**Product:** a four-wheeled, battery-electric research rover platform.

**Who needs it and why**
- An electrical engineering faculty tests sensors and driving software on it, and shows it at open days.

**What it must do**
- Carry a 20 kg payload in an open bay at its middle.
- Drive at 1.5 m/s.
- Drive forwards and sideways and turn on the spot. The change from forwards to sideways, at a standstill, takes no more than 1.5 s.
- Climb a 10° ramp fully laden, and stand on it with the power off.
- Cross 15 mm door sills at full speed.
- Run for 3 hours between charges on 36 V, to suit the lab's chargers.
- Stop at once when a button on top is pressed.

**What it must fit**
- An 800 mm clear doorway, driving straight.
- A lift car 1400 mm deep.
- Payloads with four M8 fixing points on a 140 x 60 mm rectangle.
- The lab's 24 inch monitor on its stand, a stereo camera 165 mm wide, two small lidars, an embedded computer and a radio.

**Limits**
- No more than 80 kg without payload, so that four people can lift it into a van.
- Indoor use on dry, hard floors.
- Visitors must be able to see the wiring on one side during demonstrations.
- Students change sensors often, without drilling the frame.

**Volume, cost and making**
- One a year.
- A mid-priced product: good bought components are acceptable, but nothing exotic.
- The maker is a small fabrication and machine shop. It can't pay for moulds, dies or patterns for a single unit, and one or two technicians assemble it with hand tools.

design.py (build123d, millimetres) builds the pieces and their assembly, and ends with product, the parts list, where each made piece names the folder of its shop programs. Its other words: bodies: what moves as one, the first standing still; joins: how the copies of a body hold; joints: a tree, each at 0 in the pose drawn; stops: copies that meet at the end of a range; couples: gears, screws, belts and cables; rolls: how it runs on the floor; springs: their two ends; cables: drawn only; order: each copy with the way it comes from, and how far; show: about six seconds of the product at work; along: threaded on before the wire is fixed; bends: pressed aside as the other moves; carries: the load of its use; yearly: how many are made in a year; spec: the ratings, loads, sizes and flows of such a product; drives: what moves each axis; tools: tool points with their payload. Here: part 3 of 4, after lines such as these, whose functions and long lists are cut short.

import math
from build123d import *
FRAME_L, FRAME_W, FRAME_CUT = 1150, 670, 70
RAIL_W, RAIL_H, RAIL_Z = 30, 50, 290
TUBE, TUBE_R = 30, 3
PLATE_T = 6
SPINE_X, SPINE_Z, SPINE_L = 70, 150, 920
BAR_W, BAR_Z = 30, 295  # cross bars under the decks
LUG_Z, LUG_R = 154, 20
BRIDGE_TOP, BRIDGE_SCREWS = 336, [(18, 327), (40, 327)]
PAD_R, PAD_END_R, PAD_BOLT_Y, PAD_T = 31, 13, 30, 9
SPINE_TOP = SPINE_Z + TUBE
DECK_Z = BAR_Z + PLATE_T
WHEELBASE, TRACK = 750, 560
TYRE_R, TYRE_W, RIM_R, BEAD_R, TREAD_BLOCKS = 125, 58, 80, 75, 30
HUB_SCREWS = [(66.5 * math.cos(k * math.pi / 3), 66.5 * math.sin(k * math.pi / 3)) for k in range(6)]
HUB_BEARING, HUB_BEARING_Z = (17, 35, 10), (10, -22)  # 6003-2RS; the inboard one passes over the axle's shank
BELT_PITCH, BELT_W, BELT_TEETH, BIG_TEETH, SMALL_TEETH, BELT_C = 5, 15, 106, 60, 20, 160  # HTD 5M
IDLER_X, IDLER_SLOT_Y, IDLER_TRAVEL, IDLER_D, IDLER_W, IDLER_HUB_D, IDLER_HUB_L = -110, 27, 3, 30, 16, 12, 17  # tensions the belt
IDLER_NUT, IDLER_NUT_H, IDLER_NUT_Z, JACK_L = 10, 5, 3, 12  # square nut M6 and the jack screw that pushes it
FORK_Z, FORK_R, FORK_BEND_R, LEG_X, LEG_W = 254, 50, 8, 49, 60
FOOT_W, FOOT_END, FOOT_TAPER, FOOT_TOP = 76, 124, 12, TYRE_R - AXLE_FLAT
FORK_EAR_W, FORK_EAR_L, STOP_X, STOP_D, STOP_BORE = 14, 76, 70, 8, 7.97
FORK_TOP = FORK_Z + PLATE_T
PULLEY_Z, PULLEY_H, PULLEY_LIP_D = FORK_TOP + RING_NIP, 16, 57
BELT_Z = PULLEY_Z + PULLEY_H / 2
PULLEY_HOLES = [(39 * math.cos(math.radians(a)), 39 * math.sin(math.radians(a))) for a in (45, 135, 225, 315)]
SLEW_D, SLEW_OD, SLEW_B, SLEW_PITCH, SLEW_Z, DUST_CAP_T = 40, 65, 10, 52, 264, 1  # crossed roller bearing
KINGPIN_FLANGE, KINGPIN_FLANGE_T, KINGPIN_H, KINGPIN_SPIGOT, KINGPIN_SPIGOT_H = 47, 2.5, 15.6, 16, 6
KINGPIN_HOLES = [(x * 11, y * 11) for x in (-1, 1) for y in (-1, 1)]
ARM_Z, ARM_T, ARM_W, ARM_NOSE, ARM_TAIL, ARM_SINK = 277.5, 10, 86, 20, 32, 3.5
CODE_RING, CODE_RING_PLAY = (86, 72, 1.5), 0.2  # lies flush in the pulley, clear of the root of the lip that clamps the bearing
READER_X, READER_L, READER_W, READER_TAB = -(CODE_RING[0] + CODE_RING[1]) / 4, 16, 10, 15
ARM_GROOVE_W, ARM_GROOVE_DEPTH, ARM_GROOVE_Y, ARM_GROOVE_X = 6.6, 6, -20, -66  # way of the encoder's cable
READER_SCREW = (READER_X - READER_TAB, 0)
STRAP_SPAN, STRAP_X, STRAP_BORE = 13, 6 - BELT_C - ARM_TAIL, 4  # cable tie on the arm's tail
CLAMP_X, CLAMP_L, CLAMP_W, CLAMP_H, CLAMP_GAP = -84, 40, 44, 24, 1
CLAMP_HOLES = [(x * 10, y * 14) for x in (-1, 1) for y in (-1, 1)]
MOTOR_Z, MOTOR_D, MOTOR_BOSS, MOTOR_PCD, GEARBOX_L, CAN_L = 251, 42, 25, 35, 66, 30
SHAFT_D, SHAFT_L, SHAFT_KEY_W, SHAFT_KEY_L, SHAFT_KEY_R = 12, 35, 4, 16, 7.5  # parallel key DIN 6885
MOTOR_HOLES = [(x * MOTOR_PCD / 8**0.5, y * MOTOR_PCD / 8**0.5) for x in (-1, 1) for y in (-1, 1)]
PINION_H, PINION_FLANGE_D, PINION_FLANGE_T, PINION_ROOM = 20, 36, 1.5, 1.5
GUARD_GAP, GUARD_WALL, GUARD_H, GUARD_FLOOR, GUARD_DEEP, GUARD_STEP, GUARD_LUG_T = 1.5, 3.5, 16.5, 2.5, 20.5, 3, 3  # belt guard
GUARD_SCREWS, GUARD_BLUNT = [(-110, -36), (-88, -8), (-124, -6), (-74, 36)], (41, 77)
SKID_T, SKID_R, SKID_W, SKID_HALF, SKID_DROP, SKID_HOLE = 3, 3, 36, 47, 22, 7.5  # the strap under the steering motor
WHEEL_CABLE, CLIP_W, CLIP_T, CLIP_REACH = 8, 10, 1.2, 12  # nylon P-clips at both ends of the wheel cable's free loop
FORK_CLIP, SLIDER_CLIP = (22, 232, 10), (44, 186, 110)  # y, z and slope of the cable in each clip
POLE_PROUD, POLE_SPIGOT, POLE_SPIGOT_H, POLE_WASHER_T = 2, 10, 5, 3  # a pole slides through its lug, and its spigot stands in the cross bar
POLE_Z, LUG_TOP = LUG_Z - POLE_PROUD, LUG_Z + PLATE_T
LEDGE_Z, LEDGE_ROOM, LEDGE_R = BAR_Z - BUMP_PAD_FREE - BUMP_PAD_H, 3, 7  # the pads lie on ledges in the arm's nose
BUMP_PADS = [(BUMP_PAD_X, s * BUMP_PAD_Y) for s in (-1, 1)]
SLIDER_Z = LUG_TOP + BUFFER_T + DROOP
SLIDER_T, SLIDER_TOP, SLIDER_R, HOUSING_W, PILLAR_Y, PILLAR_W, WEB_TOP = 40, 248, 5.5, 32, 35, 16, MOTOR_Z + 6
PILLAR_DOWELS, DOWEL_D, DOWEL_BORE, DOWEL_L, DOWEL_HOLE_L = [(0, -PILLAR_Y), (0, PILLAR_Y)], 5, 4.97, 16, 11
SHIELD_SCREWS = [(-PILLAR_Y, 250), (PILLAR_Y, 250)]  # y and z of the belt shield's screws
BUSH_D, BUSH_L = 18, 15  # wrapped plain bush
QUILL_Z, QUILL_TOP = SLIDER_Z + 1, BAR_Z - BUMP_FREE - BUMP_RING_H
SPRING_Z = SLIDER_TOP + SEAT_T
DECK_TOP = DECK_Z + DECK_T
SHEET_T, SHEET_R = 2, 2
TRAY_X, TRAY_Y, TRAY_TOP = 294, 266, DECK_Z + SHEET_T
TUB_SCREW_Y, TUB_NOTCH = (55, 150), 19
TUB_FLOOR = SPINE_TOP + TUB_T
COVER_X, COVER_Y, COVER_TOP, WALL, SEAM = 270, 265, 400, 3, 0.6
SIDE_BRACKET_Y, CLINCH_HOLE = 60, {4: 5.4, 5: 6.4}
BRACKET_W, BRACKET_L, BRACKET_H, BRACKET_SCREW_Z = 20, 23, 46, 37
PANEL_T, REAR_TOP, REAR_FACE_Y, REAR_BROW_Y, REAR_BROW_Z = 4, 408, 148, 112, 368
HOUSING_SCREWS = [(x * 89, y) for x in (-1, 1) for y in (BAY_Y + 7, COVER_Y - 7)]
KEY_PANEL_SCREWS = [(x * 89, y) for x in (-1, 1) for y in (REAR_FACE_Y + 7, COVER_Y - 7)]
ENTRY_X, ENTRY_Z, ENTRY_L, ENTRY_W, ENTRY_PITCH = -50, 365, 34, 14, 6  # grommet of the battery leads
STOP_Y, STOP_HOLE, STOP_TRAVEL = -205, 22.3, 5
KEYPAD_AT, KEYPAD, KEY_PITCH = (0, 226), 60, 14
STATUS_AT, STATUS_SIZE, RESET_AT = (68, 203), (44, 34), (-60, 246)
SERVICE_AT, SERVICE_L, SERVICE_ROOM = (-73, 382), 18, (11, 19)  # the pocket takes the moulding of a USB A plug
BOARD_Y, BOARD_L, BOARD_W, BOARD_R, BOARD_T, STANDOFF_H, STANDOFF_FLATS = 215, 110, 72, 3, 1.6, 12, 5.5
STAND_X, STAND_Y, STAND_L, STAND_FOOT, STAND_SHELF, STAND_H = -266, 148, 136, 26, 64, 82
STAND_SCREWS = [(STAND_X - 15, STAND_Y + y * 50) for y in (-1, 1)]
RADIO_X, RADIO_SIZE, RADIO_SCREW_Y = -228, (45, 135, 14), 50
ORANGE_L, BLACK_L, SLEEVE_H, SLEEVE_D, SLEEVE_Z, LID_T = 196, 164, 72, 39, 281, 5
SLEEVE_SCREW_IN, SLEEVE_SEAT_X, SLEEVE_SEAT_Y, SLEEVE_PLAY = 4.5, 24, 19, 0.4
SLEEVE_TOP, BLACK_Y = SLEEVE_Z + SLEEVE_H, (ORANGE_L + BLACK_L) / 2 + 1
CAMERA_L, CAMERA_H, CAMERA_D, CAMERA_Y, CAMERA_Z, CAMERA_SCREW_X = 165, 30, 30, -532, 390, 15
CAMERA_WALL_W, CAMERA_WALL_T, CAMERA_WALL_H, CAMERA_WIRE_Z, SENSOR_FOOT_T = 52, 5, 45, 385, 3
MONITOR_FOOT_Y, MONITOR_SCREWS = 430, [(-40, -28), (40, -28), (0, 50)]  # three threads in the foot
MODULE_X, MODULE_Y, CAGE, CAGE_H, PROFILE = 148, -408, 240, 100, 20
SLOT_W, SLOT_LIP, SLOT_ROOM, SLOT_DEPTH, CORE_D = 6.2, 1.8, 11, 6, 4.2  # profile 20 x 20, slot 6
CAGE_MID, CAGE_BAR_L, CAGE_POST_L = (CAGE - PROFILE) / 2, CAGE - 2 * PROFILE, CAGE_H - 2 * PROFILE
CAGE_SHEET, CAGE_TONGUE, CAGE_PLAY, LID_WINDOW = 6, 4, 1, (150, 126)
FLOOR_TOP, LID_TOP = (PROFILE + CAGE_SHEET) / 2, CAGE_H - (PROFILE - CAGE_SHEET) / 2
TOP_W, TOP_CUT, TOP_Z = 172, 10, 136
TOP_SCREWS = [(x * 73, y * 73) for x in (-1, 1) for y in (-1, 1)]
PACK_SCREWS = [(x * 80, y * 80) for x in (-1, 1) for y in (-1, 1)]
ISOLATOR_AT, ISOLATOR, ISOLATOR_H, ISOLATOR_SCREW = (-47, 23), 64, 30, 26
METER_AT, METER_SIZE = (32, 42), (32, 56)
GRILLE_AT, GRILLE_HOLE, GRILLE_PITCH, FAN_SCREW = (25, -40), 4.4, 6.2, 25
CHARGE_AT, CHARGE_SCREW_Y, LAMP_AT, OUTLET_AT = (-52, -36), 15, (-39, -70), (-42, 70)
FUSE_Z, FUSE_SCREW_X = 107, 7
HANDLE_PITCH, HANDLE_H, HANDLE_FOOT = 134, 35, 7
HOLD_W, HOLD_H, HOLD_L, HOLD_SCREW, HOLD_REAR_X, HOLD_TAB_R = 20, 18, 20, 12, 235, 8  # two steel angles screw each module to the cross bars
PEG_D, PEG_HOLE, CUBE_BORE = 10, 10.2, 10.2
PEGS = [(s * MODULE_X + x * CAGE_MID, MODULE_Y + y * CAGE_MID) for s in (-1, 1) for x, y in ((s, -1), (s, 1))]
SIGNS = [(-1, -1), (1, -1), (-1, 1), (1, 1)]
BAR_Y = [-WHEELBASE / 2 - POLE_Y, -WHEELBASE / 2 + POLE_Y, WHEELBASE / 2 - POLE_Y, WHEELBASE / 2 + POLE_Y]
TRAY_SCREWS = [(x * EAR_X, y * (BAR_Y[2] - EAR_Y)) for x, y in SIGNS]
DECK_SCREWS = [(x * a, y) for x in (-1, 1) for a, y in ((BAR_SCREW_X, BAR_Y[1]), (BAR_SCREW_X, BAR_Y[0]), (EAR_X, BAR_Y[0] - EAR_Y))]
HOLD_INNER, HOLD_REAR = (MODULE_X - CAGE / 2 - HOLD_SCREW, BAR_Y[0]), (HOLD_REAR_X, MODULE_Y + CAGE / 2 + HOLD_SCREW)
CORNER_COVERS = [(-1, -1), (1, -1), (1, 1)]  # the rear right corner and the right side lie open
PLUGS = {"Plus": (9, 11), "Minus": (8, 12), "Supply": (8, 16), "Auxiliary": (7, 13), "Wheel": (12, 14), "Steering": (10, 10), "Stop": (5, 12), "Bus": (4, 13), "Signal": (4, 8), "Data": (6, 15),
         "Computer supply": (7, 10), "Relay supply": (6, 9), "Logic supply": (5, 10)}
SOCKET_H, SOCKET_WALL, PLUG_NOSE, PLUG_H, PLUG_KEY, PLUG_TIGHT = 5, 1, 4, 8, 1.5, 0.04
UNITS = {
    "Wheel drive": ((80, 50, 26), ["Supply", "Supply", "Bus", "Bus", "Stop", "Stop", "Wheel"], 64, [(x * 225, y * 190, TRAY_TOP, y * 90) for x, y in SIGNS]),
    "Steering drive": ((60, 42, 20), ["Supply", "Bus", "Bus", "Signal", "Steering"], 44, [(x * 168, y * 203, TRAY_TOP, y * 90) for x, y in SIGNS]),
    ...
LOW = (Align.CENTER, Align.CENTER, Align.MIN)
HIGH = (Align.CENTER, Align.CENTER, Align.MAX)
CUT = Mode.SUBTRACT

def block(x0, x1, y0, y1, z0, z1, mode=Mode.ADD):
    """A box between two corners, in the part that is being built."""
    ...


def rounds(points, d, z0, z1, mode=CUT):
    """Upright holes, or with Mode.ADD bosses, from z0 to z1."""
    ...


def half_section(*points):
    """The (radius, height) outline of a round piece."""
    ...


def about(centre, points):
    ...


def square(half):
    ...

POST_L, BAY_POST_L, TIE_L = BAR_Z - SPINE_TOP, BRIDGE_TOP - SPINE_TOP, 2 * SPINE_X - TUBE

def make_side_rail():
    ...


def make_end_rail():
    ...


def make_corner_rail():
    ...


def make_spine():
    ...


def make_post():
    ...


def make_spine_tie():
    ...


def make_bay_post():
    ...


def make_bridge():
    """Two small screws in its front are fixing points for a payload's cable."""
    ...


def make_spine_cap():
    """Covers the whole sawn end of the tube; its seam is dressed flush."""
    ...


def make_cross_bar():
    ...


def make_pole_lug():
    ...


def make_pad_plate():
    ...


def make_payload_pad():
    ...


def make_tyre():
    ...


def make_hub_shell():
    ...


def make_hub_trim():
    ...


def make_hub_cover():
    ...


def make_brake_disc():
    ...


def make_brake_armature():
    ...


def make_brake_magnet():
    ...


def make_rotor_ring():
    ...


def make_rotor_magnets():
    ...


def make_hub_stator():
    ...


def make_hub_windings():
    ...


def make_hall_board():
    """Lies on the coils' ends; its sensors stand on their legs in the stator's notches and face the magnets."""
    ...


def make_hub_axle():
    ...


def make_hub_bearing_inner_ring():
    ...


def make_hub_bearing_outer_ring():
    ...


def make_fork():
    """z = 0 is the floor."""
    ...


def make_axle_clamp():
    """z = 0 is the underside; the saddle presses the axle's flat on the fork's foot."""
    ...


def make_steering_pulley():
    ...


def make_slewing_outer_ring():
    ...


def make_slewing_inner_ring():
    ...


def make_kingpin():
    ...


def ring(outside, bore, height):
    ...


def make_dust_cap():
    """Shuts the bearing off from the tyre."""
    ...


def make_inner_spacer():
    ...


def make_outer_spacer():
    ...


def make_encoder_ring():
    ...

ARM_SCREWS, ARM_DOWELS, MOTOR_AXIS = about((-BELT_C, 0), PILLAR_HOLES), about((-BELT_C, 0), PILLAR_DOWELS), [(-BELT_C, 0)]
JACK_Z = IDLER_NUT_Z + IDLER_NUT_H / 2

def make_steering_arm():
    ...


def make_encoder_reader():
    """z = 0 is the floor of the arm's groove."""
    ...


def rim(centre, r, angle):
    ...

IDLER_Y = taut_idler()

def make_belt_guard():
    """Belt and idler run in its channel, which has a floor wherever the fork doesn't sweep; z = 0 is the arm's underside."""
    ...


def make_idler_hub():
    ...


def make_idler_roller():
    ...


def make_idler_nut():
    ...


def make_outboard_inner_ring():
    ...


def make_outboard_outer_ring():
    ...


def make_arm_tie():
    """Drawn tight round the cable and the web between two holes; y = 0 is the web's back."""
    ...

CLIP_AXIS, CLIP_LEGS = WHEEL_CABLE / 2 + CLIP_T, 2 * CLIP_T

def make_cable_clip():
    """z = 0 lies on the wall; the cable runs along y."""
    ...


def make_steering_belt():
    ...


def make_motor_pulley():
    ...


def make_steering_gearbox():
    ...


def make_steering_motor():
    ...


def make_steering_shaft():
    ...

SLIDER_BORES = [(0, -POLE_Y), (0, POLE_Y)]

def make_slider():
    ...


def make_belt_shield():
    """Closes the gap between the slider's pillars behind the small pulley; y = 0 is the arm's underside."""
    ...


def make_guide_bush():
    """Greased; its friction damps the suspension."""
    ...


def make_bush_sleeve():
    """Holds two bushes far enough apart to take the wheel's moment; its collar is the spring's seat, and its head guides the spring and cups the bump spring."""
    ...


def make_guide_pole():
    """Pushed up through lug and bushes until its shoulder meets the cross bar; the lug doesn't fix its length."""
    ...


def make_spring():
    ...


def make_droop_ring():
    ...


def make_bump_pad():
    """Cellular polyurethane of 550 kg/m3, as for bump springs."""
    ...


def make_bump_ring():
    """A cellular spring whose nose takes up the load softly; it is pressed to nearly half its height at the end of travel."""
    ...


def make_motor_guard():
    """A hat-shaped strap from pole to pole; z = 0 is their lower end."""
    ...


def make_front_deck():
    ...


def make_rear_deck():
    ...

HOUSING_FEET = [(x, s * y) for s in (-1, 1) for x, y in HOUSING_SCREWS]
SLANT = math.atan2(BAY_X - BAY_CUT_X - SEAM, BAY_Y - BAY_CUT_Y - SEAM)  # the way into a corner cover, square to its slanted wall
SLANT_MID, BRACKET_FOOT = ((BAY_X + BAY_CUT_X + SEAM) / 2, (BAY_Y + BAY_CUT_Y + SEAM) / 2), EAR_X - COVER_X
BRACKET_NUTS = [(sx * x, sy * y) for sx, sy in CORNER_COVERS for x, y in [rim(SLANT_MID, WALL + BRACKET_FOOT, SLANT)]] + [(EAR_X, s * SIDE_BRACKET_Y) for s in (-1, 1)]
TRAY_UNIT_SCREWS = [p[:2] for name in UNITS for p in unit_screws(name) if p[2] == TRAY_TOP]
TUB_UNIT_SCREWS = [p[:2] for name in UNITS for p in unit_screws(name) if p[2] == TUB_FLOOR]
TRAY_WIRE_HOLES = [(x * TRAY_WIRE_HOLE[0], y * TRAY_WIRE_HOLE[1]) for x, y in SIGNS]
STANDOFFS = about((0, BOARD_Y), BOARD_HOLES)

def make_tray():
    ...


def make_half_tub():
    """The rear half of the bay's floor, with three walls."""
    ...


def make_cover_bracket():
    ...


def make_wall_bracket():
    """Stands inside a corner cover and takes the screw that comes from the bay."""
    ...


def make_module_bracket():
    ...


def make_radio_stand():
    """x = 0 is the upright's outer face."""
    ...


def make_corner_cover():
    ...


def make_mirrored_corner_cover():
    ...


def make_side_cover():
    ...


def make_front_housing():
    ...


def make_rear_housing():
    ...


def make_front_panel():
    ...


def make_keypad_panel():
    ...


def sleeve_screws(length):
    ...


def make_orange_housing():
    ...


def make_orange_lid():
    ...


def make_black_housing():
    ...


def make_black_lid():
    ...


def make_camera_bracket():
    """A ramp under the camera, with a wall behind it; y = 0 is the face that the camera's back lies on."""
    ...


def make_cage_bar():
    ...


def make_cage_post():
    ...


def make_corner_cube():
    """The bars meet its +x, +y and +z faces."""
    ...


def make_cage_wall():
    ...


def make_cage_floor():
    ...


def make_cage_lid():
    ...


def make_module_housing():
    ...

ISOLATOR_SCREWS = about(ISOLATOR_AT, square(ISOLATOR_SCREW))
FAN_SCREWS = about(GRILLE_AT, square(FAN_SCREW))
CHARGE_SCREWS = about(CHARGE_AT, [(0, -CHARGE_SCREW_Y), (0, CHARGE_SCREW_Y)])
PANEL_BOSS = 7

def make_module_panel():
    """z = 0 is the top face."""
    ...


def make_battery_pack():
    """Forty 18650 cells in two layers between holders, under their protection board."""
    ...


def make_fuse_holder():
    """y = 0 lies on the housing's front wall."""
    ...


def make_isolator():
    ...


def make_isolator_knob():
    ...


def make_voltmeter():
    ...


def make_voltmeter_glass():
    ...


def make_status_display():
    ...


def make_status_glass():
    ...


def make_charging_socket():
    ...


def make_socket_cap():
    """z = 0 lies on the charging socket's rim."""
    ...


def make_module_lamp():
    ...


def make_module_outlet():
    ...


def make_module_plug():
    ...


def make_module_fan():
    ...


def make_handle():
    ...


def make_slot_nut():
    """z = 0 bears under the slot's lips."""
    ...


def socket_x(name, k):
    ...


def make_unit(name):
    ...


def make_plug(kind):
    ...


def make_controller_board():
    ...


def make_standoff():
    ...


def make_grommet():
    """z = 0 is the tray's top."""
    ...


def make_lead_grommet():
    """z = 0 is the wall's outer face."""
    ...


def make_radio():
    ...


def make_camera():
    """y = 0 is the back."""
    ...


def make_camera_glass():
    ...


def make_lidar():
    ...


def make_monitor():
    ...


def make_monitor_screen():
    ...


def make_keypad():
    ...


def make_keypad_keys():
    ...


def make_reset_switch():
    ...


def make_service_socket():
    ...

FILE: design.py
def make_stop_body():
    with BuildPart() as body:
        rounds([(0, 0)], 29.5, 0, 11, Mode.ADD)
        fillet(body.edges().group_by(Axis.Z)[-1], 1.2)
        rounds([(0, 0)], 22, -13, 0, Mode.ADD)
        rounds([(0, 0)], 18.1, 5, 11)
    return body.part


def make_stop_head():
    with BuildPart() as head:
        rounds([(0, 0)], 31, 11 + STOP_TRAVEL, 51, Mode.ADD)
        fillet(head.edges().group_by(Axis.Z)[-1], 6)
        rounds([(0, 0)], 18, 5 + STOP_TRAVEL, 11 + STOP_TRAVEL, Mode.ADD)
    return head.part


def make_stop_nut():
    with BuildPart() as nut:
        with BuildSketch(Plane.XY.offset(-PANEL_T)):
            Circle(14.5)
            with PolarLocations(14.5, 12):
                Circle(1.4, mode=CUT)
            Circle(11, mode=CUT)
        extrude(amount=-6)
    return nut.part


def make_stop_contacts():
    with BuildPart() as contacts:
        block(-15, 15, -15, 15, -19, -13)
        for s in (-1, 1):
            block(s * 0.2, s * 10, -19, 19, -47, -19)
    return contacts.part


# ================================================================ standard fasteners
def screw(head, d, length, key, key_floor, top):
    with BuildPart() as part:
        revolve(half_section((0, -length), (0.4 * d, -length), (d / 2, 0.12 * d - length), *head, (0, top)), axis=Axis.Z)
        with BuildSketch(Plane.XY.offset(key_floor)):
            RegularPolygon(key / 2, 6, major_radius=False)
        extrude(amount=d, mode=CUT)
    return part.part


def make_cap_screw(d, length):
    r, key = {4: (3.5, 3), 5: (4.25, 4), 6: (5, 5)}[d]
    return screw([(d / 2, 0), (r, 0), (r, 0.9 * d), (0.9 * r, d)], d, length, key, 0.45 * d, d)


def make_button_screw(d, length):
    r, key = {3: (2.85, 2), 4: (3.8, 2.5), 5: (4.75, 3), 6: (5.25, 4)}[d]
    return screw([(d / 2, 0), (r, 0), (r, 0.08 * d), (0.9 * r, 0.22 * d), (0.7 * r, 0.42 * d), (0.45 * r, 0.55 * d)], d, length, key, 0.22 * d, 0.55 * d)


def make_countersunk_screw(d, length):
    return screw([(d / 2, -0.62 * d), (1.12 * d, 0)], d, length, {4: 2.5, 5: 3, 6: 4}[d], -0.44 * d, 0)


def make_tapping_screw(d, length):
    r, k = 0.95 * d, 0.83 * d
    with BuildPart() as part:
        revolve(half_section((0, -length), (0.1 * d, -length), (d / 2, 0.8 * d - length), (d / 2, 0), (r, 0), (r, 0.58 * k), (0.66 * r, k), (0, k)), axis=Axis.Z)
        with Locations((0, 0, k)):
            Box(d, 0.22 * d, k * 1.08, mode=CUT)
            Box(0.22 * d, d, k * 1.08, mode=CUT)
    return part.part


def make_set_screw(d, length):
    return screw([(d / 2, 0)], d, length, d / 2, -2, 0)


def make_nut(d, flats, height):
    with BuildPart() as nut:
        with BuildSketch():
            RegularPolygon(flats / 2, 6, major_radius=False)
            Circle(d / 2, mode=CUT)
        extrude(amount=height)
    return nut.part


def make_lock_nut(d, flats, height, overall):
    """The collar with the nylon ring lies toward +z."""
    with BuildPart() as nut:
        add(make_nut(d, flats, height))
        rounds([(0, 0)], 0.94 * flats, height, overall, Mode.ADD)
        rounds([(0, 0)], d, 0, overall)
    return nut.part


def make_hexagon_bolt(d, length, flats, height):
    with BuildPart() as bolt:
        with BuildSketch():
            RegularPolygon(flats / 2, 6, major_radius=False)
        extrude(amount=height)
        Cylinder(d / 2, length, align=HIGH)
    return bolt.part


def make_dowel(d, length):
    with BuildPart() as pin:
        Cylinder(d / 2, length, align=LOW)
        chamfer(pin.edges().filter_by(GeomType.CIRCLE), d / 10)
    return pin.part


def make_clinch_nut(d):
    """z = 0 lies on the sheet."""
    with BuildPart() as nut:
        rounds([(0, 0)], {4: 7.9, 5: 8.7}[d], 0, 2, Mode.ADD)
        rounds([(0, 0)], CLINCH_HOLE[d], -0.9, 0, Mode.ADD)
        rounds([(0, 0)], d, -0.9, 2)
    return nut.part


def make_insert():
    with BuildPart() as insert:
        Cylinder(2.5, 6, align=HIGH)
        Cylinder(2, 6, align=HIGH, mode=CUT)
    return insert.part


# ================================================================ places
FLIP = Rot(180, 0, 0)
CORNERS = [Pos(x * TRACK / 2, y * WHEELBASE / 2) * Rot(0, 0, 0 if x > 0 else 180) for x, y in SIGNS]
HUBS = [c * Pos(0, 0, TYRE_R) * Rot(0, 90, 0) for c in CORNERS]
SLIDERS = [c * Pos(-BELT_C, 0, 0) for c in CORNERS]
POLES = [s * Pos(x, y) for s in SLIDERS for x, y in SLIDER_BORES]
POLE_ENDS = [p * end for p in POLES for end in (Pos(0, 0, DECK_Z), Pos(0, 0, POLE_Z - SKID_T) * FLIP)]
SHIELDS = [s * Plane((-SLIDER_T / 2, 0, ARM_Z), (0, -1, 0), (-1, 0, 0)).location for s in SLIDERS]
INWARD = [-x * y for x, y in SIGNS]  # the side of each corner that faces the rover's middle, where its cable loop hangs
CLIPS = [c * Plane((x, s * y, z), (0, s * math.sin(math.radians(slope)), -math.cos(math.radians(slope))), (face, 0, 0)).location
         for c, s in zip(CORNERS, INWARD) for x, face, (y, z, slope) in ((-LEG_X - PLATE_T, -1, FORK_CLIP), (SLIDER_T / 2 - BELT_C, 1, SLIDER_CLIP))]
MODULES = [Pos(s * MODULE_X, MODULE_Y, DECK_TOP) for s in (-1, 1)]
QUARTERS = [Rot(0, 0, a) for a in (0, 90, 180, 270)]
CAGE_LEVELS = [Pos(0, 0, PROFILE / 2), Pos(0, 0, CAGE_H - PROFILE / 2) * Rot(0, 180, 0)]
CUBES = [m * level * q * Pos(-CAGE_MID, -CAGE_MID) for m in MODULES for level in CAGE_LEVELS for q in QUARTERS]
CUBE_SCREWS = [Pos(8, 0, 0) * Rot(0, -90, 0), Pos(0, 8, 0) * Rot(90, 0, 0), Pos(0, 0, 8) * FLIP]
HANDLES = [m * Pos(s * CAGE_MID, 0, CAGE_H) for m in MODULES for s in (-1, 1)]
ORANGE = [q * Pos(0, -reach / 2, SLEEVE_Z) for q, reach in zip(QUARTERS, (FRAME_L, FRAME_W, FRAME_L, FRAME_W))]
BLACK = [Pos(x * FRAME_W / 2, y * BLACK_Y, SLEEVE_Z) * Rot(0, 0, x * 90) for x, y in SIGNS]
BRACKETS = [Pos(x * COVER_X, y * TRAY_SCREWS[3][1], TRAY_TOP) * Rot(0, 0, 0 if x > 0 else 180) for x, y in CORNER_COVERS]
BRACKETS += [Pos(COVER_X, s * SIDE_BRACKET_Y, TRAY_TOP) for s in (-1, 1)]
WALL_BRACKETS = [Pos(x * a, y * b, TRAY_TOP) * Rot(0, 0, math.degrees(math.atan2(y * math.sin(SLANT), x * math.cos(SLANT)))) for x, y in CORNER_COVERS for a, b in [rim(SLANT_MID, WALL, SLANT)]]
HOLDS = [place for s in (-1, 1) for place in (Pos(s * (MODULE_X - CAGE / 2), HOLD_INNER[1], DECK_TOP) * Rot(0, 0, 90 + s * 90), Pos(s * HOLD_REAR_X, MODULE_Y + CAGE / 2, DECK_TOP) * Rot(0, 0, 90))]
ALONG_X = Rot(0, 90, 0)
SEATS = [(s * SLEEVE_SEAT_X, SLEEVE_SEAT_Y) for s in (-1, 1)]
RAIL_MID, CORNER_IN = RAIL_Z + RAIL_H / 2, FRAME_CUT / 2 + RAIL_W / 8**0.5


def on(places, points, z, turn=Location()):
    """Each of the points at height z, on each of the places."""
    return [place * Pos(x, y, z) * turn for place in places for x, y in points]


def each(places, piece):
    return [place * piece for place in places]


def unit_places(name):
    return [Pos(x, y, z) * Rot(0, 0, turn) for x, y, z, turn in UNITS[name][3]]


SPARE = [("Wheel drive", 1, 5), ("Steering drive", 3, 2)]  # the ends of the stop line and of the CAN line


def plugged(kind):
    """Unit, copy and socket of each plug of a kind."""
    return [(name, copy, k) for name, (_, kinds, _, places) in UNITS.items() for copy in range(len(places)) for k in range(len(kinds)) if kinds[k] == kind and (name, copy, k) not in SPARE]


def socket_place(name, copy, k):
    return unit_places(name)[copy] * Pos(socket_x(name, k), 0, UNITS[name][0][2] + SOCKET_H)


def plugs(kind):
    return each([socket_place(*at) for at in plugged(kind)], make_plug(kind))


HERE, MIDDLE = [Location()], [(0, 0)]

if __name__ == "__main__":
    button_3x6, button_4x8, button_5x8, button_5x12, button_5x16, button_6x20 = (make_button_screw(*size) for size in ((3, 6), (4, 8), (5, 8), (5, 12), (5, 16), (6, 20)))
    tapping_29, tapping_35 = make_tapping_screw(2.9, 13), make_tapping_screw(3.5, 13)
    assembly = Compound(children=[
        *each([q * Pos(0, (RAIL_W - FRAME_W) / 2, RAIL_MID) for q in QUARTERS[1::2]], make_side_rail()),  # Side rail
        *each([q * Pos(0, (RAIL_W - FRAME_L) / 2, RAIL_MID) for q in QUARTERS[::2]], make_end_rail()),  # End rail
        *each([Pos(x * (FRAME_W / 2 - CORNER_IN), y * (FRAME_L / 2 - CORNER_IN), RAIL_MID) * Rot(0, 0, x * (90 + y * 45)) for x, y in SIGNS], make_corner_rail()),  # Corner rail
        *each([Pos(0, y, BAR_Z) * Rot(0, 0, turn) for y, turn in zip(BAR_Y, (180, 0, 180, 0))], make_cross_bar()),  # Cross bar
        *each([Pos(s * SPINE_X, 0, SPINE_Z + TUBE / 2) * Rot(0, 0, 90) for s in (-1, 1)], make_spine()),  # Spine
        *each([Pos(x * SPINE_X, y * SPINE_L / 2, SPINE_Z + TUBE / 2) * Rot(-y * 90, 0, 0) for x, y in SIGNS], make_spine_cap()),  # Spine cap
        *each([Pos(s * SPINE_X, y, SPINE_TOP + POST_L / 2) * Rot(0, s * 90, 0) for s in (-1, 1) for y in BAR_Y], make_post()),  # Post
        *each([Pos(0, s * WHEELBASE / 2, SPINE_Z + TUBE / 2) for s in (-1, 1)], make_spine_tie()),  # Spine tie
        *each([Pos(s * SPINE_X, 0, SPINE_TOP + BAY_POST_L / 2) * Rot(0, s * 90, 0) for s in (-1, 1)], make_bay_post()),  # Bay post
        Pos(0, 0, BRIDGE_TOP - RAIL_H / 2) * make_bridge(),  # Bridge-1
        *each([Pos(x, -TUBE / 2, z) * Rot(90, 0, 0) for x, z in BRIDGE_SCREWS], make_tapping_screw(2.9, 6.5)),  # Bridge screw
        *each([Pos(s * SPINE_X, 0, BRIDGE_TOP) for s in (-1, 1)], make_pad_plate()),  # Pad plate
        *each(on(POLES, MIDDLE, LUG_Z), make_pole_lug()),  # Pole lug
        *each([Pos(s * SPINE_X, 0, BRIDGE_TOP + PLATE_T) for s in (-1, 1)], make_payload_pad()),  # Payload pad
        *each([Pos(x * SPINE_X, y * PAD_BOLT_Y, BRIDGE_TOP + PLATE_T + PAD_T) for x, y in SIGNS], ring(16, 8.4, 1.6)),  # Pad washer
        *each([Pos(x * SPINE_X, y * PAD_BOLT_Y, BRIDGE_TOP + PLATE_T + PAD_T + 1.6) for x, y in SIGNS], make_hexagon_bolt(8, 30, 13, 5.3)),  # Pad bolt
        *each([Pos(x * SPINE_X, y * PAD_BOLT_Y, BRIDGE_TOP) * FLIP for x, y in SIGNS], make_lock_nut(8, 13, 6.8, 9.2)),  # Pad nut

        *each(HUBS, make_tyre()),  # Tyre
        *each(HUBS, make_hub_shell()),  # Hub shell
        *each(HUBS, make_hub_trim()),  # Hub trim
        *each(HUBS, make_hub_cover()),  # Hub cover
        *each(on(HUBS, HUB_SCREWS, -24, FLIP), make_button_screw(4, 10)),  # Hub cover screw
        *each(HUBS, make_rotor_ring()),  # Rotor ring
        *each(HUBS, make_rotor_magnets()),  # Rotor magnets
        *each(HUBS, make_hub_stator()),  # Hub stator

        *each(HUBS, make_hub_windings()),  # Hub windings
        *each(HUBS, make_hall_board()),  # Hall board
        *each(HUBS, make_hub_axle()),  # Hub axle
        *each([h * Pos(0, 0, z) for h in HUBS for z in HUB_BEARING_Z], make_hub_bearing_inner_ring()),  # Hub bearing inner ring
        *each([h * Pos(0, 0, z) for h in HUBS for z in HUB_BEARING_Z], make_hub_bearing_outer_ring()),  # Hub bearing outer ring
        *each(HUBS, make_brake_disc()),  # Brake disc
        *each(HUBS, make_brake_armature()),  # Brake armature
        *each(HUBS, make_brake_magnet()),  # Brake magnet
        *each(CORNERS, make_fork()),  # Fork
        *each(on(CORNERS, [(CLAMP_X, 0)], FOOT_TOP + CLAMP_GAP), make_axle_clamp()),  # Axle clamp
        *each(on(CORNERS, about((CLAMP_X, 0), CLAMP_HOLES), FOOT_TOP - PLATE_T, FLIP), button_6x20),  # Clamp screw
        *each(on(CORNERS, PULLEY_HOLES, FORK_Z, FLIP), button_5x16),  # Fork screw
        *each(on(CORNERS, MIDDLE, PULLEY_Z), make_steering_pulley()),  # Steering pulley
        *each(on(CORNERS, MIDDLE, FORK_TOP), make_dust_cap()),  # Dust cap
        *each(on(CORNERS, MIDDLE, FORK_TOP + DUST_CAP_T), make_outer_spacer()),  # Outer spacer
        *each(on(CORNERS, MIDDLE, SLEW_Z), make_slewing_outer_ring()),  # Slewing outer ring
        *each(on(CORNERS, MIDDLE, SLEW_Z), make_slewing_inner_ring()),  # Slewing inner ring
        *each(on(CORNERS, MIDDLE, SLEW_Z + SLEW_B), make_inner_spacer()),  # Inner spacer
        *each(on(CORNERS, MIDDLE, SLEW_Z - KINGPIN_FLANGE_T), make_kingpin()),  # Kingpin
        *each(on(CORNERS, KINGPIN_HOLES, ARM_Z + ARM_T), make_countersunk_screw(4, 16)),  # Kingpin screw
        *each(on(CORNERS, MIDDLE, PULLEY_Z + PULLEY_H - CODE_RING[2]), make_encoder_ring()),  # Encoder ring
        *each(on(CORNERS, [(READER_X, 0)], ARM_Z + ARM_T - ARM_GROOVE_DEPTH), make_encoder_reader()),  # Encoder reader
        *each(on(CORNERS, [READER_SCREW], ARM_Z + ARM_T - ARM_GROOVE_DEPTH + 2), button_3x6),  # Reader screw
        *each(on(CORNERS, MIDDLE, ARM_Z), make_steering_arm()),  # Steering arm
        *each(on(CORNERS, ARM_SCREWS, ARM_Z + ARM_T - ARM_SINK), button_6x20),  # Arm screw
        *each(on(CORNERS, ARM_DOWELS, ARM_Z - DOWEL_L / 2), make_dowel(DOWEL_D, DOWEL_L)),  # Arm dowel
        *each(on(CORNERS, MOTOR_AXIS, ARM_Z + PINION_ROOM), make_outboard_inner_ring()),  # Outboard inner ring
        *each(on(CORNERS, MOTOR_AXIS, ARM_Z + PINION_ROOM), make_outboard_outer_ring()),  # Outboard outer ring
        *each(on(CORNERS, [(IDLER_X, IDLER_Y)], ARM_Z), make_idler_hub()),  # Idler hub
        *each(on(CORNERS, [(IDLER_X, IDLER_Y)], BELT_Z), make_idler_roller()),  # Idler roller
        *each(on(CORNERS, [(IDLER_X, IDLER_Y)], ARM_Z - IDLER_HUB_L, FLIP), make_button_screw(6, 25)),  # Idler screw
        *each(on(CORNERS, [(IDLER_X, IDLER_Y)], ARM_Z + IDLER_NUT_Z), make_idler_nut()),  # Idler nut
        *each(on(CORNERS, [(IDLER_X, IDLER_Y + IDLER_NUT / 2 + JACK_L)], ARM_Z + JACK_Z, Rot(-90, 0, 0)), make_set_screw(4, JACK_L)),  # Jack screw
        *each(on(CORNERS, [(-STOP_X, 0)], ARM_Z + ARM_T - 35), make_dowel(STOP_D, 35)),  # Stop pin
        *each(on(CORNERS, MIDDLE, BELT_Z), make_steering_belt()),  # Steering belt
        *each(on(CORNERS, MIDDLE, ARM_Z), make_belt_guard()),  # Belt guard
        *each(on(CORNERS, GUARD_SCREWS, ARM_Z - GUARD_LUG_T, FLIP), make_button_screw(3, 10)),  # Guard screw
        *each(SHIELDS, make_belt_shield()),  # Belt shield
        *each(on(SHIELDS, about((0, -ARM_Z), SHIELD_SCREWS), SHEET_T), button_4x8),  # Shield screw
        *each(CLIPS, make_cable_clip()),  # Cable clip
        *each(on(CLIPS, [(CLIP_REACH, 0)], CLIP_LEGS), button_4x8),  # Clip screw
        *each(on(CORNERS, [(STRAP_X, ARM_GROOVE_Y)], ARM_Z, Plane.YZ.location), make_arm_tie()),  # Arm tie
        *each(on(SLIDERS, MIDDLE, BELT_Z - PINION_H / 2), make_motor_pulley()),  # Motor pulley
        *each(on(SLIDERS, [(-SHAFT_KEY_R - 5, 0)], BELT_Z, Rot(0, -90, 0)), make_set_screw(4, 5)),  # Pulley set screw
        *each(on(SLIDERS, MIDDLE, MOTOR_Z), make_steering_gearbox()),  # Steering gearbox
        *each(on(SLIDERS, MIDDLE, MOTOR_Z), make_steering_motor()),  # Steering motor
        *each(on(SLIDERS, MIDDLE, MOTOR_Z), make_steering_shaft()),  # Steering shaft
        *each(on(SLIDERS, MOTOR_HOLES, WEB_TOP), make_countersunk_screw(4, 12)),  # Motor screw
        *each(on(SLIDERS, MIDDLE, SLIDER_Z), make_slider()),  # Slider
        *each(on(POLES, MIDDLE, QUILL_Z), make_bush_sleeve()),  # Bush sleeve
        *each([p * Pos(0, 0, z) for p in POLES for z in (QUILL_Z, QUILL_TOP - BUSH_L)], make_guide_bush()),  # Guide bush
        *each(on(POLES, MIDDLE, SPRING_Z), make_spring()),  # Spring
        *each(on(POLES, MIDDLE, POLE_Z), make_guide_pole()),  # Guide pole
        *each(on(POLES, MIDDLE, LUG_TOP), make_droop_ring()),  # Droop ring
        *each(on(POLES, MIDDLE, QUILL_TOP), make_bump_ring()),  # Bump ring
        *each(on(CORNERS, BUMP_PADS, LEDGE_Z), make_bump_pad()),  # Bump pad
        *each(on(SLIDERS, MIDDLE, POLE_Z), make_motor_guard()),  # Motor guard
        *each(POLE_ENDS, ring(17, 6.4, POLE_WASHER_T)),  # Pole washer
        *each(on(POLE_ENDS, MIDDLE, POLE_WASHER_T), make_button_screw(6, 16)),  # Pole screw

        *each(ORANGE, make_orange_housing()),  # Orange housing
        *each(ORANGE, make_orange_lid()),  # Orange lid
        *each(BLACK, make_black_housing()),  # Black housing
        *each(BLACK, make_black_lid()),  # Black lid
        *each([p * Pos(x, 2 - LID_T, z) * Rot(90, 0, 0) for places, length in ((ORANGE, ORANGE_L), (BLACK, BLACK_L)) for p in places for x, z in sleeve_screws(length)], tapping_29),  # Lid screw
        *each(on(ORANGE[1::2], [(0, SLEEVE_SEAT_Y)], SLEEVE_H), make_lidar()),  # Lidar
        *each(on(ORANGE[1::2] + ORANGE[:1], SEATS, SLEEVE_H + SENSOR_FOOT_T), tapping_29),  # Sensor screw
        Pos(0, CAMERA_Y, SLEEVE_TOP) * make_camera_bracket(),  # Camera bracket-1
        Pos(0, CAMERA_Y, CAMERA_Z) * make_camera(),  # Camera-1
        Pos(0, CAMERA_Y, CAMERA_Z) * make_camera_glass(),  # Camera glass-1
        *each(on(HERE, [(s * CAMERA_SCREW_X, CAMERA_Y + CAMERA_WALL_T) for s in (-1, 1)], CAMERA_Z, Rot(-90, 0, 0)), make_button_screw(4, 10)),  # Camera screw
        Pos(0, 0, DECK_Z) * make_front_deck(),  # Front deck-1
        Pos(0, 0, DECK_Z) * Rot(0, 0, 180) * make_rear_deck(),  # Rear deck-1
        *each(on(QUARTERS[::2], DECK_SCREWS, DECK_TOP), make_countersunk_screw(5, 16)),  # Deck screw
        *each(on(HERE, PEGS, DECK_Z), make_dowel(PEG_D, 16)),  # Module peg
        Pos(0, MONITOR_FOOT_Y, DECK_TOP) * make_monitor(),  # Monitor-1
        Pos(0, MONITOR_FOOT_Y, DECK_TOP) * make_monitor_screen(),  # Monitor screen-1
        *each(on([Pos(0, MONITOR_FOOT_Y)], MONITOR_SCREWS, DECK_Z, FLIP), button_5x16),  # Monitor screw

        *each(on(QUARTERS[::2], MIDDLE, SPINE_TOP), make_half_tub()),  # Half tub
        *each(on(QUARTERS[::2], [(s * SPINE_X, y) for s in (-1, 1) for y in TUB_SCREW_Y], TUB_FLOOR), make_tapping_screw(4.2, 9.5)),  # Tub screw
        *each(on(HERE, TUB_UNIT_SCREWS, SPINE_TOP, FLIP), button_4x8),  # Tub unit screw
        Pos(0, 0, DECK_Z) * make_tray(),  # Tray-1
        *each(on(HERE, BRACKET_NUTS, DECK_Z, FLIP), make_clinch_nut(5)),  # Tray nut
        *each(on(HERE, TRAY_WIRE_HOLES, TRAY_TOP), make_grommet()),  # Grommet
        *each([Pos(x, y, TRAY_TOP + SHEET_T * (sign in CORNER_COVERS)) for sign, (x, y) in zip(SIGNS, TRAY_SCREWS)], button_5x12),  # Tray screw
        *each(on(HERE, TRAY_UNIT_SCREWS, DECK_Z, FLIP), button_4x8),  # Tray unit screw
        *each(unit_places("Wheel drive"), make_unit("Wheel drive")),  # Wheel drive
        *each(unit_places("Steering drive"), make_unit("Steering drive")),  # Steering drive
        *each(unit_places("Fuse block"), make_unit("Fuse block")),  # Fuse block
        *each(unit_places("Converter 19 V"), make_unit("Converter 19 V")),  # Converter 19 V
        *each(unit_places("Converter 12 V"), make_unit("Converter 12 V")),  # Converter 12 V
        *each(unit_places("Converter 5 V"), make_unit("Converter 5 V")),  # Converter 5 V
        *each(unit_places("Safety relay"), make_unit("Safety relay")),  # Safety relay
        *each(unit_places("Supply supervisor"), make_unit("Supply supervisor")),  # Supply supervisor
        *each(unit_places("Contactor"), make_unit("Contactor")),  # Contactor
        *each(unit_places("Computer"), make_unit("Computer")),  # Computer
        *each(unit_places("Brake chopper"), make_unit("Brake chopper")),  # Brake chopper
        *each(unit_places("Inertial sensor"), make_unit("Inertial sensor")),  # Inertial sensor
        *plugs("Plus"),  # Plus plug
        *plugs("Minus"),  # Minus plug
        *plugs("Supply"),  # Supply plug
        *plugs("Auxiliary"),  # Auxiliary plug
        *plugs("Wheel"),  # Wheel plug
        *plugs("Steering"),  # Steering plug
        *plugs("Stop"),  # Stop plug
        *plugs("Bus"),  # Bus plug
        *plugs("Signal"),  # Signal plug
        *plugs("Data"),  # Data plug
        *plugs("Computer supply"),  # Computer supply plug
        *plugs("Relay supply"),  # Relay supply plug
        *plugs("Logic supply"),  # Logic supply plug
        Pos(0, BOARD_Y, TRAY_TOP + STANDOFF_H) * make_controller_board(),  # Controller board-1
        *each(on(HERE, STANDOFFS, TRAY_TOP), make_standoff()),  # Standoff
        *each(on(HERE, STANDOFFS, DECK_Z, FLIP) + on(HERE, STANDOFFS, TRAY_TOP + STANDOFF_H + BOARD_T), button_3x6),  # Board screw
        Pos(STAND_X, STAND_Y, TRAY_TOP) * make_radio_stand(),  # Radio stand-1
        Pos(RADIO_X, STAND_Y, TRAY_TOP + STAND_H) * make_radio(),  # Radio-1
        *each(on(HERE, [(RADIO_X, STAND_Y + s * RADIO_SCREW_Y) for s in (-1, 1)], TRAY_TOP + STAND_H - SHEET_T, FLIP), button_4x8),  # Radio screw
        *each(on(HERE, STAND_SCREWS, TRAY_TOP + SHEET_T), make_cap_screw(4, 12)),  # Stand screw
        *each(on(HERE, STAND_SCREWS, DECK_Z, FLIP), make_lock_nut(4, 7, 3.2, 5)),  # Stand nut
        *each(on(QUARTERS[::2], MIDDLE, TRAY_TOP), make_corner_cover()),  # Corner cover
        Pos(0, 0, TRAY_TOP) * make_mirrored_corner_cover(),  # Mirrored corner cover-1
        Pos(0, 0, TRAY_TOP) * make_side_cover(),  # Side cover-1
        Pos(0, 0, TRAY_TOP) * Rot(0, 0, 180) * make_front_housing(),  # Front housing-1
        Pos(ENTRY_X, -COVER_Y, ENTRY_Z) * Rot(90, 0, 0) * make_lead_grommet(),  # Lead grommet-1
        Pos(0, 0, TRAY_TOP) * make_rear_housing(),  # Rear housing-1
        *each(on(HERE, HOUSING_FEET, DECK_Z, FLIP), tapping_35),  # Cover screw
        *each(BRACKETS, make_cover_bracket()),  # Cover bracket
        *each(on(BRACKETS, [(SHEET_T, 0)], BRACKET_SCREW_Z, ALONG_X), tapping_35),  # Bracket screw
        *each(WALL_BRACKETS, make_wall_bracket()),  # Wall bracket
        *each(on(WALL_BRACKETS, [(SHEET_T, 0)], BRACKET_SCREW_Z, ALONG_X), make_clinch_nut(4)),  # Wall nut
        *each(on(WALL_BRACKETS, [(-WALL, 0)], BRACKET_SCREW_Z, Rot(0, -90, 0)), button_4x8),  # Wall screw
        *each(on(HERE, BRACKET_NUTS, TRAY_TOP + SHEET_T), button_5x8),  # Foot screw
        Pos(0, 0, COVER_TOP - PANEL_T) * make_front_panel(),  # Front panel-1
        Pos(0, 0, REAR_TOP - PANEL_T) * make_keypad_panel(),  # Keypad panel-1
        *each(on(QUARTERS[2:3], HOUSING_SCREWS, COVER_TOP) + on(HERE, KEY_PANEL_SCREWS, REAR_TOP), tapping_35),  # Panel screw
        Pos(0, STOP_Y, COVER_TOP) * make_stop_body(),  # Stop button body-1
        Pos(0, STOP_Y, COVER_TOP) * make_stop_head(),  # Stop button head-1
        Pos(0, STOP_Y, COVER_TOP) * make_stop_nut(),  # Stop button nut-1
        Pos(0, STOP_Y, COVER_TOP) * make_stop_contacts(),  # Stop button contacts-1
        Pos(*KEYPAD_AT, REAR_TOP) * make_keypad(),  # Keypad-1
        Pos(*KEYPAD_AT, REAR_TOP) * make_keypad_keys(),  # Keypad keys-1
        Pos(*STATUS_AT, REAR_TOP) * make_status_display(),  # Status display-1
        Pos(*STATUS_AT, REAR_TOP) * make_status_glass(),  # Status glass-1
        Pos(*RESET_AT, REAR_TOP) * make_reset_switch(),  # Reset switch-1
        Pos(*RESET_AT, REAR_TOP) * make_nut(6, 9, 2),  # Reset switch nut-1
        Pos(SERVICE_AT[0], REAR_FACE_Y + 4, SERVICE_AT[1]) * make_service_socket(),  # Service socket-1

        *each([m * level * q * Pos(0, -CAGE_MID) * Rot(0, 90, 0) for m in MODULES for level in CAGE_LEVELS for q in QUARTERS], make_cage_bar()),  # Cage bar
        *each(on(MODULES, square(CAGE_MID), CAGE_H / 2), make_cage_post()),  # Cage post
        *each(CUBES, make_corner_cube()),  # Corner cube
        *each([cube * way for cube in CUBES for way in CUBE_SCREWS], button_5x12),  # Cube screw
        *each([m * q * Pos(0, CAGE_SHEET / 2 - CAGE_MID, CAGE_H / 2) * Rot(90, 0, 0) for m in MODULES for q in QUARTERS], make_cage_wall()),  # Cage wall
        *each(on(MODULES, MIDDLE, FLOOR_TOP - CAGE_SHEET), make_cage_floor()),  # Cage floor
        *each(on(MODULES, MIDDLE, LID_TOP - CAGE_SHEET), make_cage_lid()),  # Cage lid
        *each(on(MODULES, PACK_SCREWS, FLOOR_TOP) + on(MODULES, TOP_SCREWS, LID_TOP), make_insert()),  # Insert
        *each(on(MODULES, MIDDLE, FLOOR_TOP), make_battery_pack()),  # Battery pack
        *each(on(MODULES, PACK_SCREWS, FLOOR_TOP + 4), make_cap_screw(4, 10)),  # Pack screw
        *each(on(MODULES, MIDDLE, LID_TOP), make_module_housing()),  # Module housing
        *each(on(MODULES, MIDDLE, TOP_Z), make_module_panel()),  # Module panel
        *each(on(MODULES, TOP_SCREWS, TOP_Z), make_cap_screw(4, 50)),  # Module screw
        *each(on(MODULES, [(0, WALL - TOP_W / 2)], FUSE_Z), make_fuse_holder()),  # Fuse holder
        *each(on(MODULES, [(s * FUSE_SCREW_X, -TOP_W / 2) for s in (-1, 1)], FUSE_Z, Rot(90, 0, 0)), button_4x8),  # Fuse screw
        *each(on(MODULES, [ISOLATOR_AT], TOP_Z), make_isolator()),  # Isolator
        *each(on(MODULES, [ISOLATOR_AT], TOP_Z + ISOLATOR_H), make_isolator_knob()),  # Isolator knob
        *each(on(MODULES, ISOLATOR_SCREWS, TOP_Z + ISOLATOR_H - 2), make_tapping_screw(3.5, 38)),  # Isolator screw
        *each(on(MODULES, [METER_AT], TOP_Z), make_voltmeter()),  # Voltmeter
        *each(on(MODULES, [METER_AT], TOP_Z), make_voltmeter_glass()),  # Voltmeter glass
        *each(on(MODULES, [CHARGE_AT], TOP_Z), make_charging_socket()),  # Charging socket
        *each(on(MODULES, [CHARGE_AT], TOP_Z + 13), make_socket_cap()),  # Socket cap
        *each(on(MODULES, CHARGE_SCREWS, TOP_Z + 3), tapping_29),  # Socket screw
        *each(on(MODULES, [LAMP_AT], TOP_Z), make_module_lamp()),  # Module lamp
        *each(on(MODULES, [OUTLET_AT], TOP_Z), make_module_outlet()),  # Module outlet
        *each(on(MODULES, [OUTLET_AT], TOP_Z), make_module_plug()),  # Module plug
        *each(on(MODULES, [GRILLE_AT], TOP_Z - PANEL_T - PANEL_BOSS), make_module_fan()),  # Module fan
        *each(on(MODULES, FAN_SCREWS[::3], TOP_Z - PANEL_T - PANEL_BOSS - 10, FLIP), make_tapping_screw(3.5, 19)),  # Fan screw
        *each(HANDLES, make_handle()),  # Handle
        *each(on(HANDLES, [(0, -HANDLE_PITCH / 2), (0, HANDLE_PITCH / 2)], HANDLE_FOOT), button_5x12),  # Handle screw
        *each(on(HANDLES, [(0, -HANDLE_PITCH / 2), (0, HANDLE_PITCH / 2)], -SLOT_LIP), make_slot_nut()),  # Slot nut
        *each(HOLDS, make_module_bracket()),  # Module bracket
        *each(on(HOLDS, [(-SLOT_LIP, 0)], PROFILE / 2, ALONG_X), make_slot_nut()),  # Bracket nut
        *each(on(HOLDS, [(SHEET_T, 0)], PROFILE / 2, ALONG_X), ring(10, 5.3, 1)),  # Bracket washer
        *each(on(HOLDS, [(SHEET_T + 1, 0)], PROFILE / 2, ALONG_X), button_5x8),  # Cage screw
        *each(on(HOLDS, [(HOLD_SCREW, 0)], SHEET_T), button_5x16),  # Hold-down screw
    ])

# ================================================================ product
UP, DOWN, FRONT, BACK = [0, 0, 1], [0, 0, -1], [0, -1, 0], [0, 1, 0]
RED, ORANGE_PLASTIC, BLACK_PLASTIC, BLACK_PAINT = "#b8281a paint", "#f26a12 plastic", "#1c1c1e plastic", "black paint"
HUB_MOTOR = "hub motor wheel 10 inch, 36 V 350 W, 5 N m, direct drive, Hall sensors, spring-applied brake 6 N m 24 V, one-sided axle 16, torsion cable 8 mm, with tyre and tube"
GEAR_MOTOR = "brushless gear motor 42 mm, 24 V 3.2 A, 91 to 1, 8 N m at 50 rpm, steel planetary gears for 15 N m, keyed shaft 12 on two ball bearings for a side load of 390 N"
SLEWING = "crossed roller bearing 40 x 65 x 10, split outer ring, greased and sealed on both sides, 10.6 kN"
IDLER = "smooth idler 30 x 16 on two sealed ball bearings, bore 6"
STOP_BUTTON = "emergency stop button 22 mm, tall 31 mm head, twist release, 2 NC"
MONITOR, CAMERA = "monitor 24 inch with stand, 19 V 25 W", "stereo depth camera, USB 3, 5 V 2 W"


def names(piece, first, count=1):
    return [f"{piece}-{first + k}" for k in range(count)]


def share(k, counts):
    """The copies that belong to corner or module k, from how many of each piece it has."""
    return [name for piece, count in counts.items() for name in names(piece, k * count + 1, count)]


def spot(place, x=0, y=0, z=0):
    return [round(v, 3) for v in (place * Pos(x, y, z)).position]


def way(place, x, y, z):
    return [round(b - a) for a, b in zip(spot(place), spot(place, x, y, z))]


def slanted(place, x):
    return [round(b - a, 3) for a, b in zip(spot(place), spot(place, x))]


def thread(d, pitch, start, end, male=False):
    return {"male": male, "d": d, "pitch": pitch, "from": list(start), "to": list(end)}


def tapped_holes(d, pitch, points, z0, z1):
    return [thread(d, pitch, (x, y, z0), (x, y, z1)) for x, y in points]


def made(name, material, finish, **more):
    return {name: {"folder": name.lower().replace(" ", "_"), "material": material, "finish": finish, **more}}


def bought(name, what, material, finish, grams, **more):
    return {name: {"bought": what, "material": material, "finish": finish, "grams": grams, **more}}


def cased(name, what, grams, finish="black anodised aluminium"):
    pitch = UNITS[name][2]
    return bought(name, what, "aluminium", finish, grams, threads=tapped_holes(4, 0.7, [(-pitch / 2, 0), (pitch / 2, 0)], 0, 8))


STEEL, ALUMINIUM, ALUMINIUM_SHEET = "mild steel S235", "aluminium 6061-T6", "aluminium 5052-H32"
BRIGHT = ["Module screw", "Handle screw", "Fuse screw", "Cube screw", "Tray screw", "Wall screw"]
PIECES = {
    **{k: v for name in ("Side rail", "End rail", "Corner rail", "Spine", "Spine cap", "Post", "Spine tie", "Bay post", "Bridge", "Pad plate", "Pole lug") for k, v in made(name, STEEL, RED).items()},
    **{k: v for name in ("Payload pad", "Orange housing", "Orange lid", "Camera bracket") for k, v in made(name, "PETG", ORANGE_PLASTIC).items()},
    **{k: v for name in ("Belt guard", "Black housing", "Black lid", "Corner cover", "Mirrored corner cover", "Side cover", "Front housing", "Rear housing", "Front panel", "Keypad panel", "Module housing",
                         "Module panel") for k, v in made(name, "PETG", BLACK_PLASTIC).items()},
    **{k: v for name in ("Tray", "Half tub", "Cover bracket", "Wall bracket", "Radio stand", "Belt shield") for k, v in made(name, ALUMINIUM_SHEET, BLACK_PAINT).items()},
    **{k: v for name in ("Cage wall", "Cage floor", "Cage lid") for k, v in made(name, "ABS", BLACK_PLASTIC).items()},
    **{k: v for name in ("Axle clamp", "Bush sleeve") for k, v in made(name, ALUMINIUM, "aluminium").items()},
    **{k: v for name in ("Steering arm", "Slider") for k, v in made(name, ALUMINIUM, "black anodised aluminium").items()},
    **{k: v for name in ("Kingpin", "Inner spacer", "Outer spacer") for k, v in made(name, "steel C45", "blackened steel").items()},
    **{k: v for name in ("Cage bar", "Cage post") for k, v in made(name, "aluminium 6063-T6", "aluminium").items()},
    **{k: v for name in ("Front deck", "Rear deck") for k, v in made(name, "plywood", "beech").items()},
    **made("Module bracket", STEEL, BLACK_PAINT),
    **made("Dust cap", STEEL, "zinc steel"),
    **made("Droop ring", "rubber", "black rubber"),
    **made("Bump pad", "foam", "#c9b27c rubber", flexible=True),
    **made("Steering pulley", "aluminium 7075-T6", "aluminium"),
    **made("Fork", "structural steel S355", BLACK_PAINT),
    **made("Cross bar", "structural steel S355", RED),
    **made("Motor guard", STEEL, BLACK_PAINT),
    **made("Guide pole", "hardened shaft steel", "ground steel"),
    **made("Spring", "spring steel", "blackened steel"),
    **made("Controller board", "FR4", "green plastic"),
    **bought("Tyre", HUB_MOTOR, "rubber", "black rubber", 560),
    **bought("Hub shell", HUB_MOTOR, "aluminium", "aluminium", 520, threads=tapped_holes(4, 0.7, HUB_SCREWS, -20, -11)),
    **bought("Hub cover screw", HUB_MOTOR, "steel", "zinc steel", 1.4, threads=[thread(4, 0.7, (0, 0, 0), (0, 0, -10), True)]),
    **bought("Hub trim", HUB_MOTOR, "ABS", BLACK_PLASTIC, 6),
    **bought("Hub cover", HUB_MOTOR, "aluminium", "aluminium", 170),
    **bought("Rotor ring", HUB_MOTOR, "steel", "steel", 330),
    **bought("Rotor magnets", HUB_MOTOR, "neodymium", "nickel", 190),
    **bought("Hub stator", HUB_MOTOR, "electrical steel", "dark grey steel", 740),
    **bought("Hub windings", HUB_MOTOR, "copper", "copper", 260),
    **bought("Hall board", HUB_MOTOR, "FR4", "green plastic", 3),
    **bought("Hub axle", HUB_MOTOR, "steel", "steel", 150),
    **bought("Hub bearing inner ring", HUB_MOTOR, "bearing steel", "ground steel", 20),
    **bought("Hub bearing outer ring", HUB_MOTOR, "bearing steel", "ground steel", 25),

    **bought("Brake disc", HUB_MOTOR, "friction lining", "dark grey plastic", 25),
    **bought("Brake armature", HUB_MOTOR, "steel", "zinc steel", 110),
    **bought("Brake magnet", HUB_MOTOR, "steel and copper", "zinc steel", 560),
    **bought("Slewing outer ring", SLEWING, "bearing steel", "ground steel", 93),
    **bought("Slewing inner ring", SLEWING, "bearing steel", "ground steel", 67),
    **bought("Steering gearbox", GEAR_MOTOR, "steel and zinc", "blackened steel", 420, threads=tapped_holes(4, 0.7, MOTOR_HOLES, 0, -8)),
    **bought("Steering motor", GEAR_MOTOR, "zinc steel", BLACK_PAINT, 150),
    **bought("Steering shaft", GEAR_MOTOR, "steel C45", "steel", 39),
    **bought("Motor pulley", "hubless flanged pulley for 5M belt 15 wide, 20 teeth, keyed bore 12", "aluminium 6061", "aluminium", 32,
             threads=[thread(4, 0.7, (-SHAFT_KEY_R - 0.3, 0, PINION_H / 2), (-15, 0, PINION_H / 2))]),
    **bought("Steering belt", "high-torque aramid belt for 5M pulleys, 15 wide, endless, 530 long, 106 teeth, steady pull 700 N", "rubber", "black rubber", 27, flexible=True),
    **bought("Idler hub", IDLER, "steel", "steel", 14),
    **bought("Idler roller", IDLER, "aluminium and steel", "aluminium", 30),
    **bought("Idler nut", "square nut DIN 557 M6", "steel", "zinc steel", 3, threads=tapped_holes(6, 1, MIDDLE, 0, IDLER_NUT_H)),
    **bought("Encoder ring", "magnetic code ring 86 x 72, self-adhesive", "ferrite on steel", "dark grey plastic", 14),
    **bought("Encoder reader", "absolute magnetic encoder read head, 14 bit, 5 V", "PBT", BLACK_PLASTIC, 3),
    **bought("Guide bush", "wrapped composite bush 16 x 18 x 15", "mild steel strip with sintered bronze and PTFE lining", "tin-plated steel", 6),
    **bought("Bump ring", "progressive bump spring 26 x 16 for a 16 mm rod, cellular polyurethane, 500 N at 7 mm", "polyurethane foam rubber", "#c9b27c rubber", 3, flexible=True),
    **bought("Pole washer", "thick washer DIN 7349 M6, 17 x 3, zinc steel", "steel", "zinc steel", 4.6),
    **bought("Cable clip", "nylon P-clip 8 mm, 10 wide, M4, black", "PA6", BLACK_PLASTIC, 0.75, flexible=True),
    **bought("Arm tie", "cable tie 2.5 x 100, nylon, 80 N", "PA66", BLACK_PLASTIC, 0.3, flexible=True),
    **bought("Lidar", "compact 2D lidar, 12 m, UART, 5 V 1 W", "PC", BLACK_PLASTIC, 42),
    **bought("Camera", CAMERA, "aluminium", "aluminium", 150, threads=[thread(4, 0.7, (s * CAMERA_SCREW_X, 0, 0), (s * CAMERA_SCREW_X, -8, 0)) for s in (-1, 1)]
             + tapped_holes(6.35, 1.27, [(0, -CAMERA_D / 2)], -CAMERA_H / 2, 7 - CAMERA_H / 2)),
    **bought("Camera glass", CAMERA, "glass", "black plastic", 15),
    **bought("Monitor", MONITOR, "ABS", BLACK_PLASTIC, 2300, threads=tapped_holes(5, 0.8, MONITOR_SCREWS, 0, 8)),
    **bought("Monitor screen", MONITOR, "glass", "#0c0e12 plastic", 700),
    **cased("Wheel drive", "brushless motor drive 36 V, 10 A, 25 A peak, Hall inputs, CAN, two-channel safe torque off that also cuts its 24 V brake output", 130),
    **cased("Steering drive", "brushless servo drive 36 V in, 24 V 10 A out, Hall and encoder inputs, CAN", 70),
    **cased("Fuse block", "fuse block 58 V DC with return bar, 4 x 20 A and 15 A", 130),
    **cased("Converter 19 V", "DC converter 36 V to 19 V, 6 A, fused", 150),
    **cased("Converter 12 V", "DC converter 36 V to 12 V, 3 A, fused", 90),
    **cased("Converter 5 V", "DC converter 36 V to 5 V, 3 A, fused", 60),
    **cased("Safety relay", "two-channel safety relay 12 V with manual reset and feedback loop, two instant contacts, two that open after 0.5 s and a signal contact", 120, "yellow plastic"),
    **cased("Supply supervisor", "dual ideal-diode battery combiner 48 V with 50 A circuit breaker and two auxiliary outputs fused 5 A", 150),
    **cased("Contactor", "DC contactor module 48 V 80 A with precharge: two contactors in series with mirror contacts, coils 12 V with suppressors", 300),
    **cased("Computer", "embedded GPU computer 19 V 40 W", 650),
    **cased("Brake chopper", "brake chopper 46 V with resistor 3.3 ohm, 100 W, and a thermal switch that opens at 80 C", 260),
    **cased("Inertial sensor", "inertial sensor, 9 axes, I2C, 3.3 V", 20),
    **{k: v for kind, (width, length) in PLUGS.items() for k, v in bought(f"{kind} plug", f"keyed latching cable plug {width} x {length}", "PA66", "grey plastic", round(width * length / 50, 1)).items()},
    **bought("Radio", "radio data link 2.4 GHz, Ethernet, 5 V 3 W", "ABS", "#d8c9a0 plastic", 90, threads=tapped_holes(4, 0.7, [(0, -RADIO_SCREW_Y), (0, RADIO_SCREW_Y)], 0, 8)),
    **bought("Standoff", "hexagon standoff M3 x 12, female-female, 5.5 across flats, brass", "brass", "brass", 2, threads=tapped_holes(3, 0.5, MIDDLE, 0, STANDOFF_H)),
    **bought("Grommet", "rubber grommet for a 25 mm hole, 25 x 19, 2 mm panel", "rubber", "black rubber", 3),
    **bought("Lead grommet", "split oval grommet with cord grip for four leads of 4.6", "rubber", "black rubber", 2),
    **bought("Stop button body", STOP_BUTTON, "PA6", BLACK_PLASTIC, 14, threads=[thread(22, 1.5, (0, 0, -13), (0, 0, -0.5), True)]),
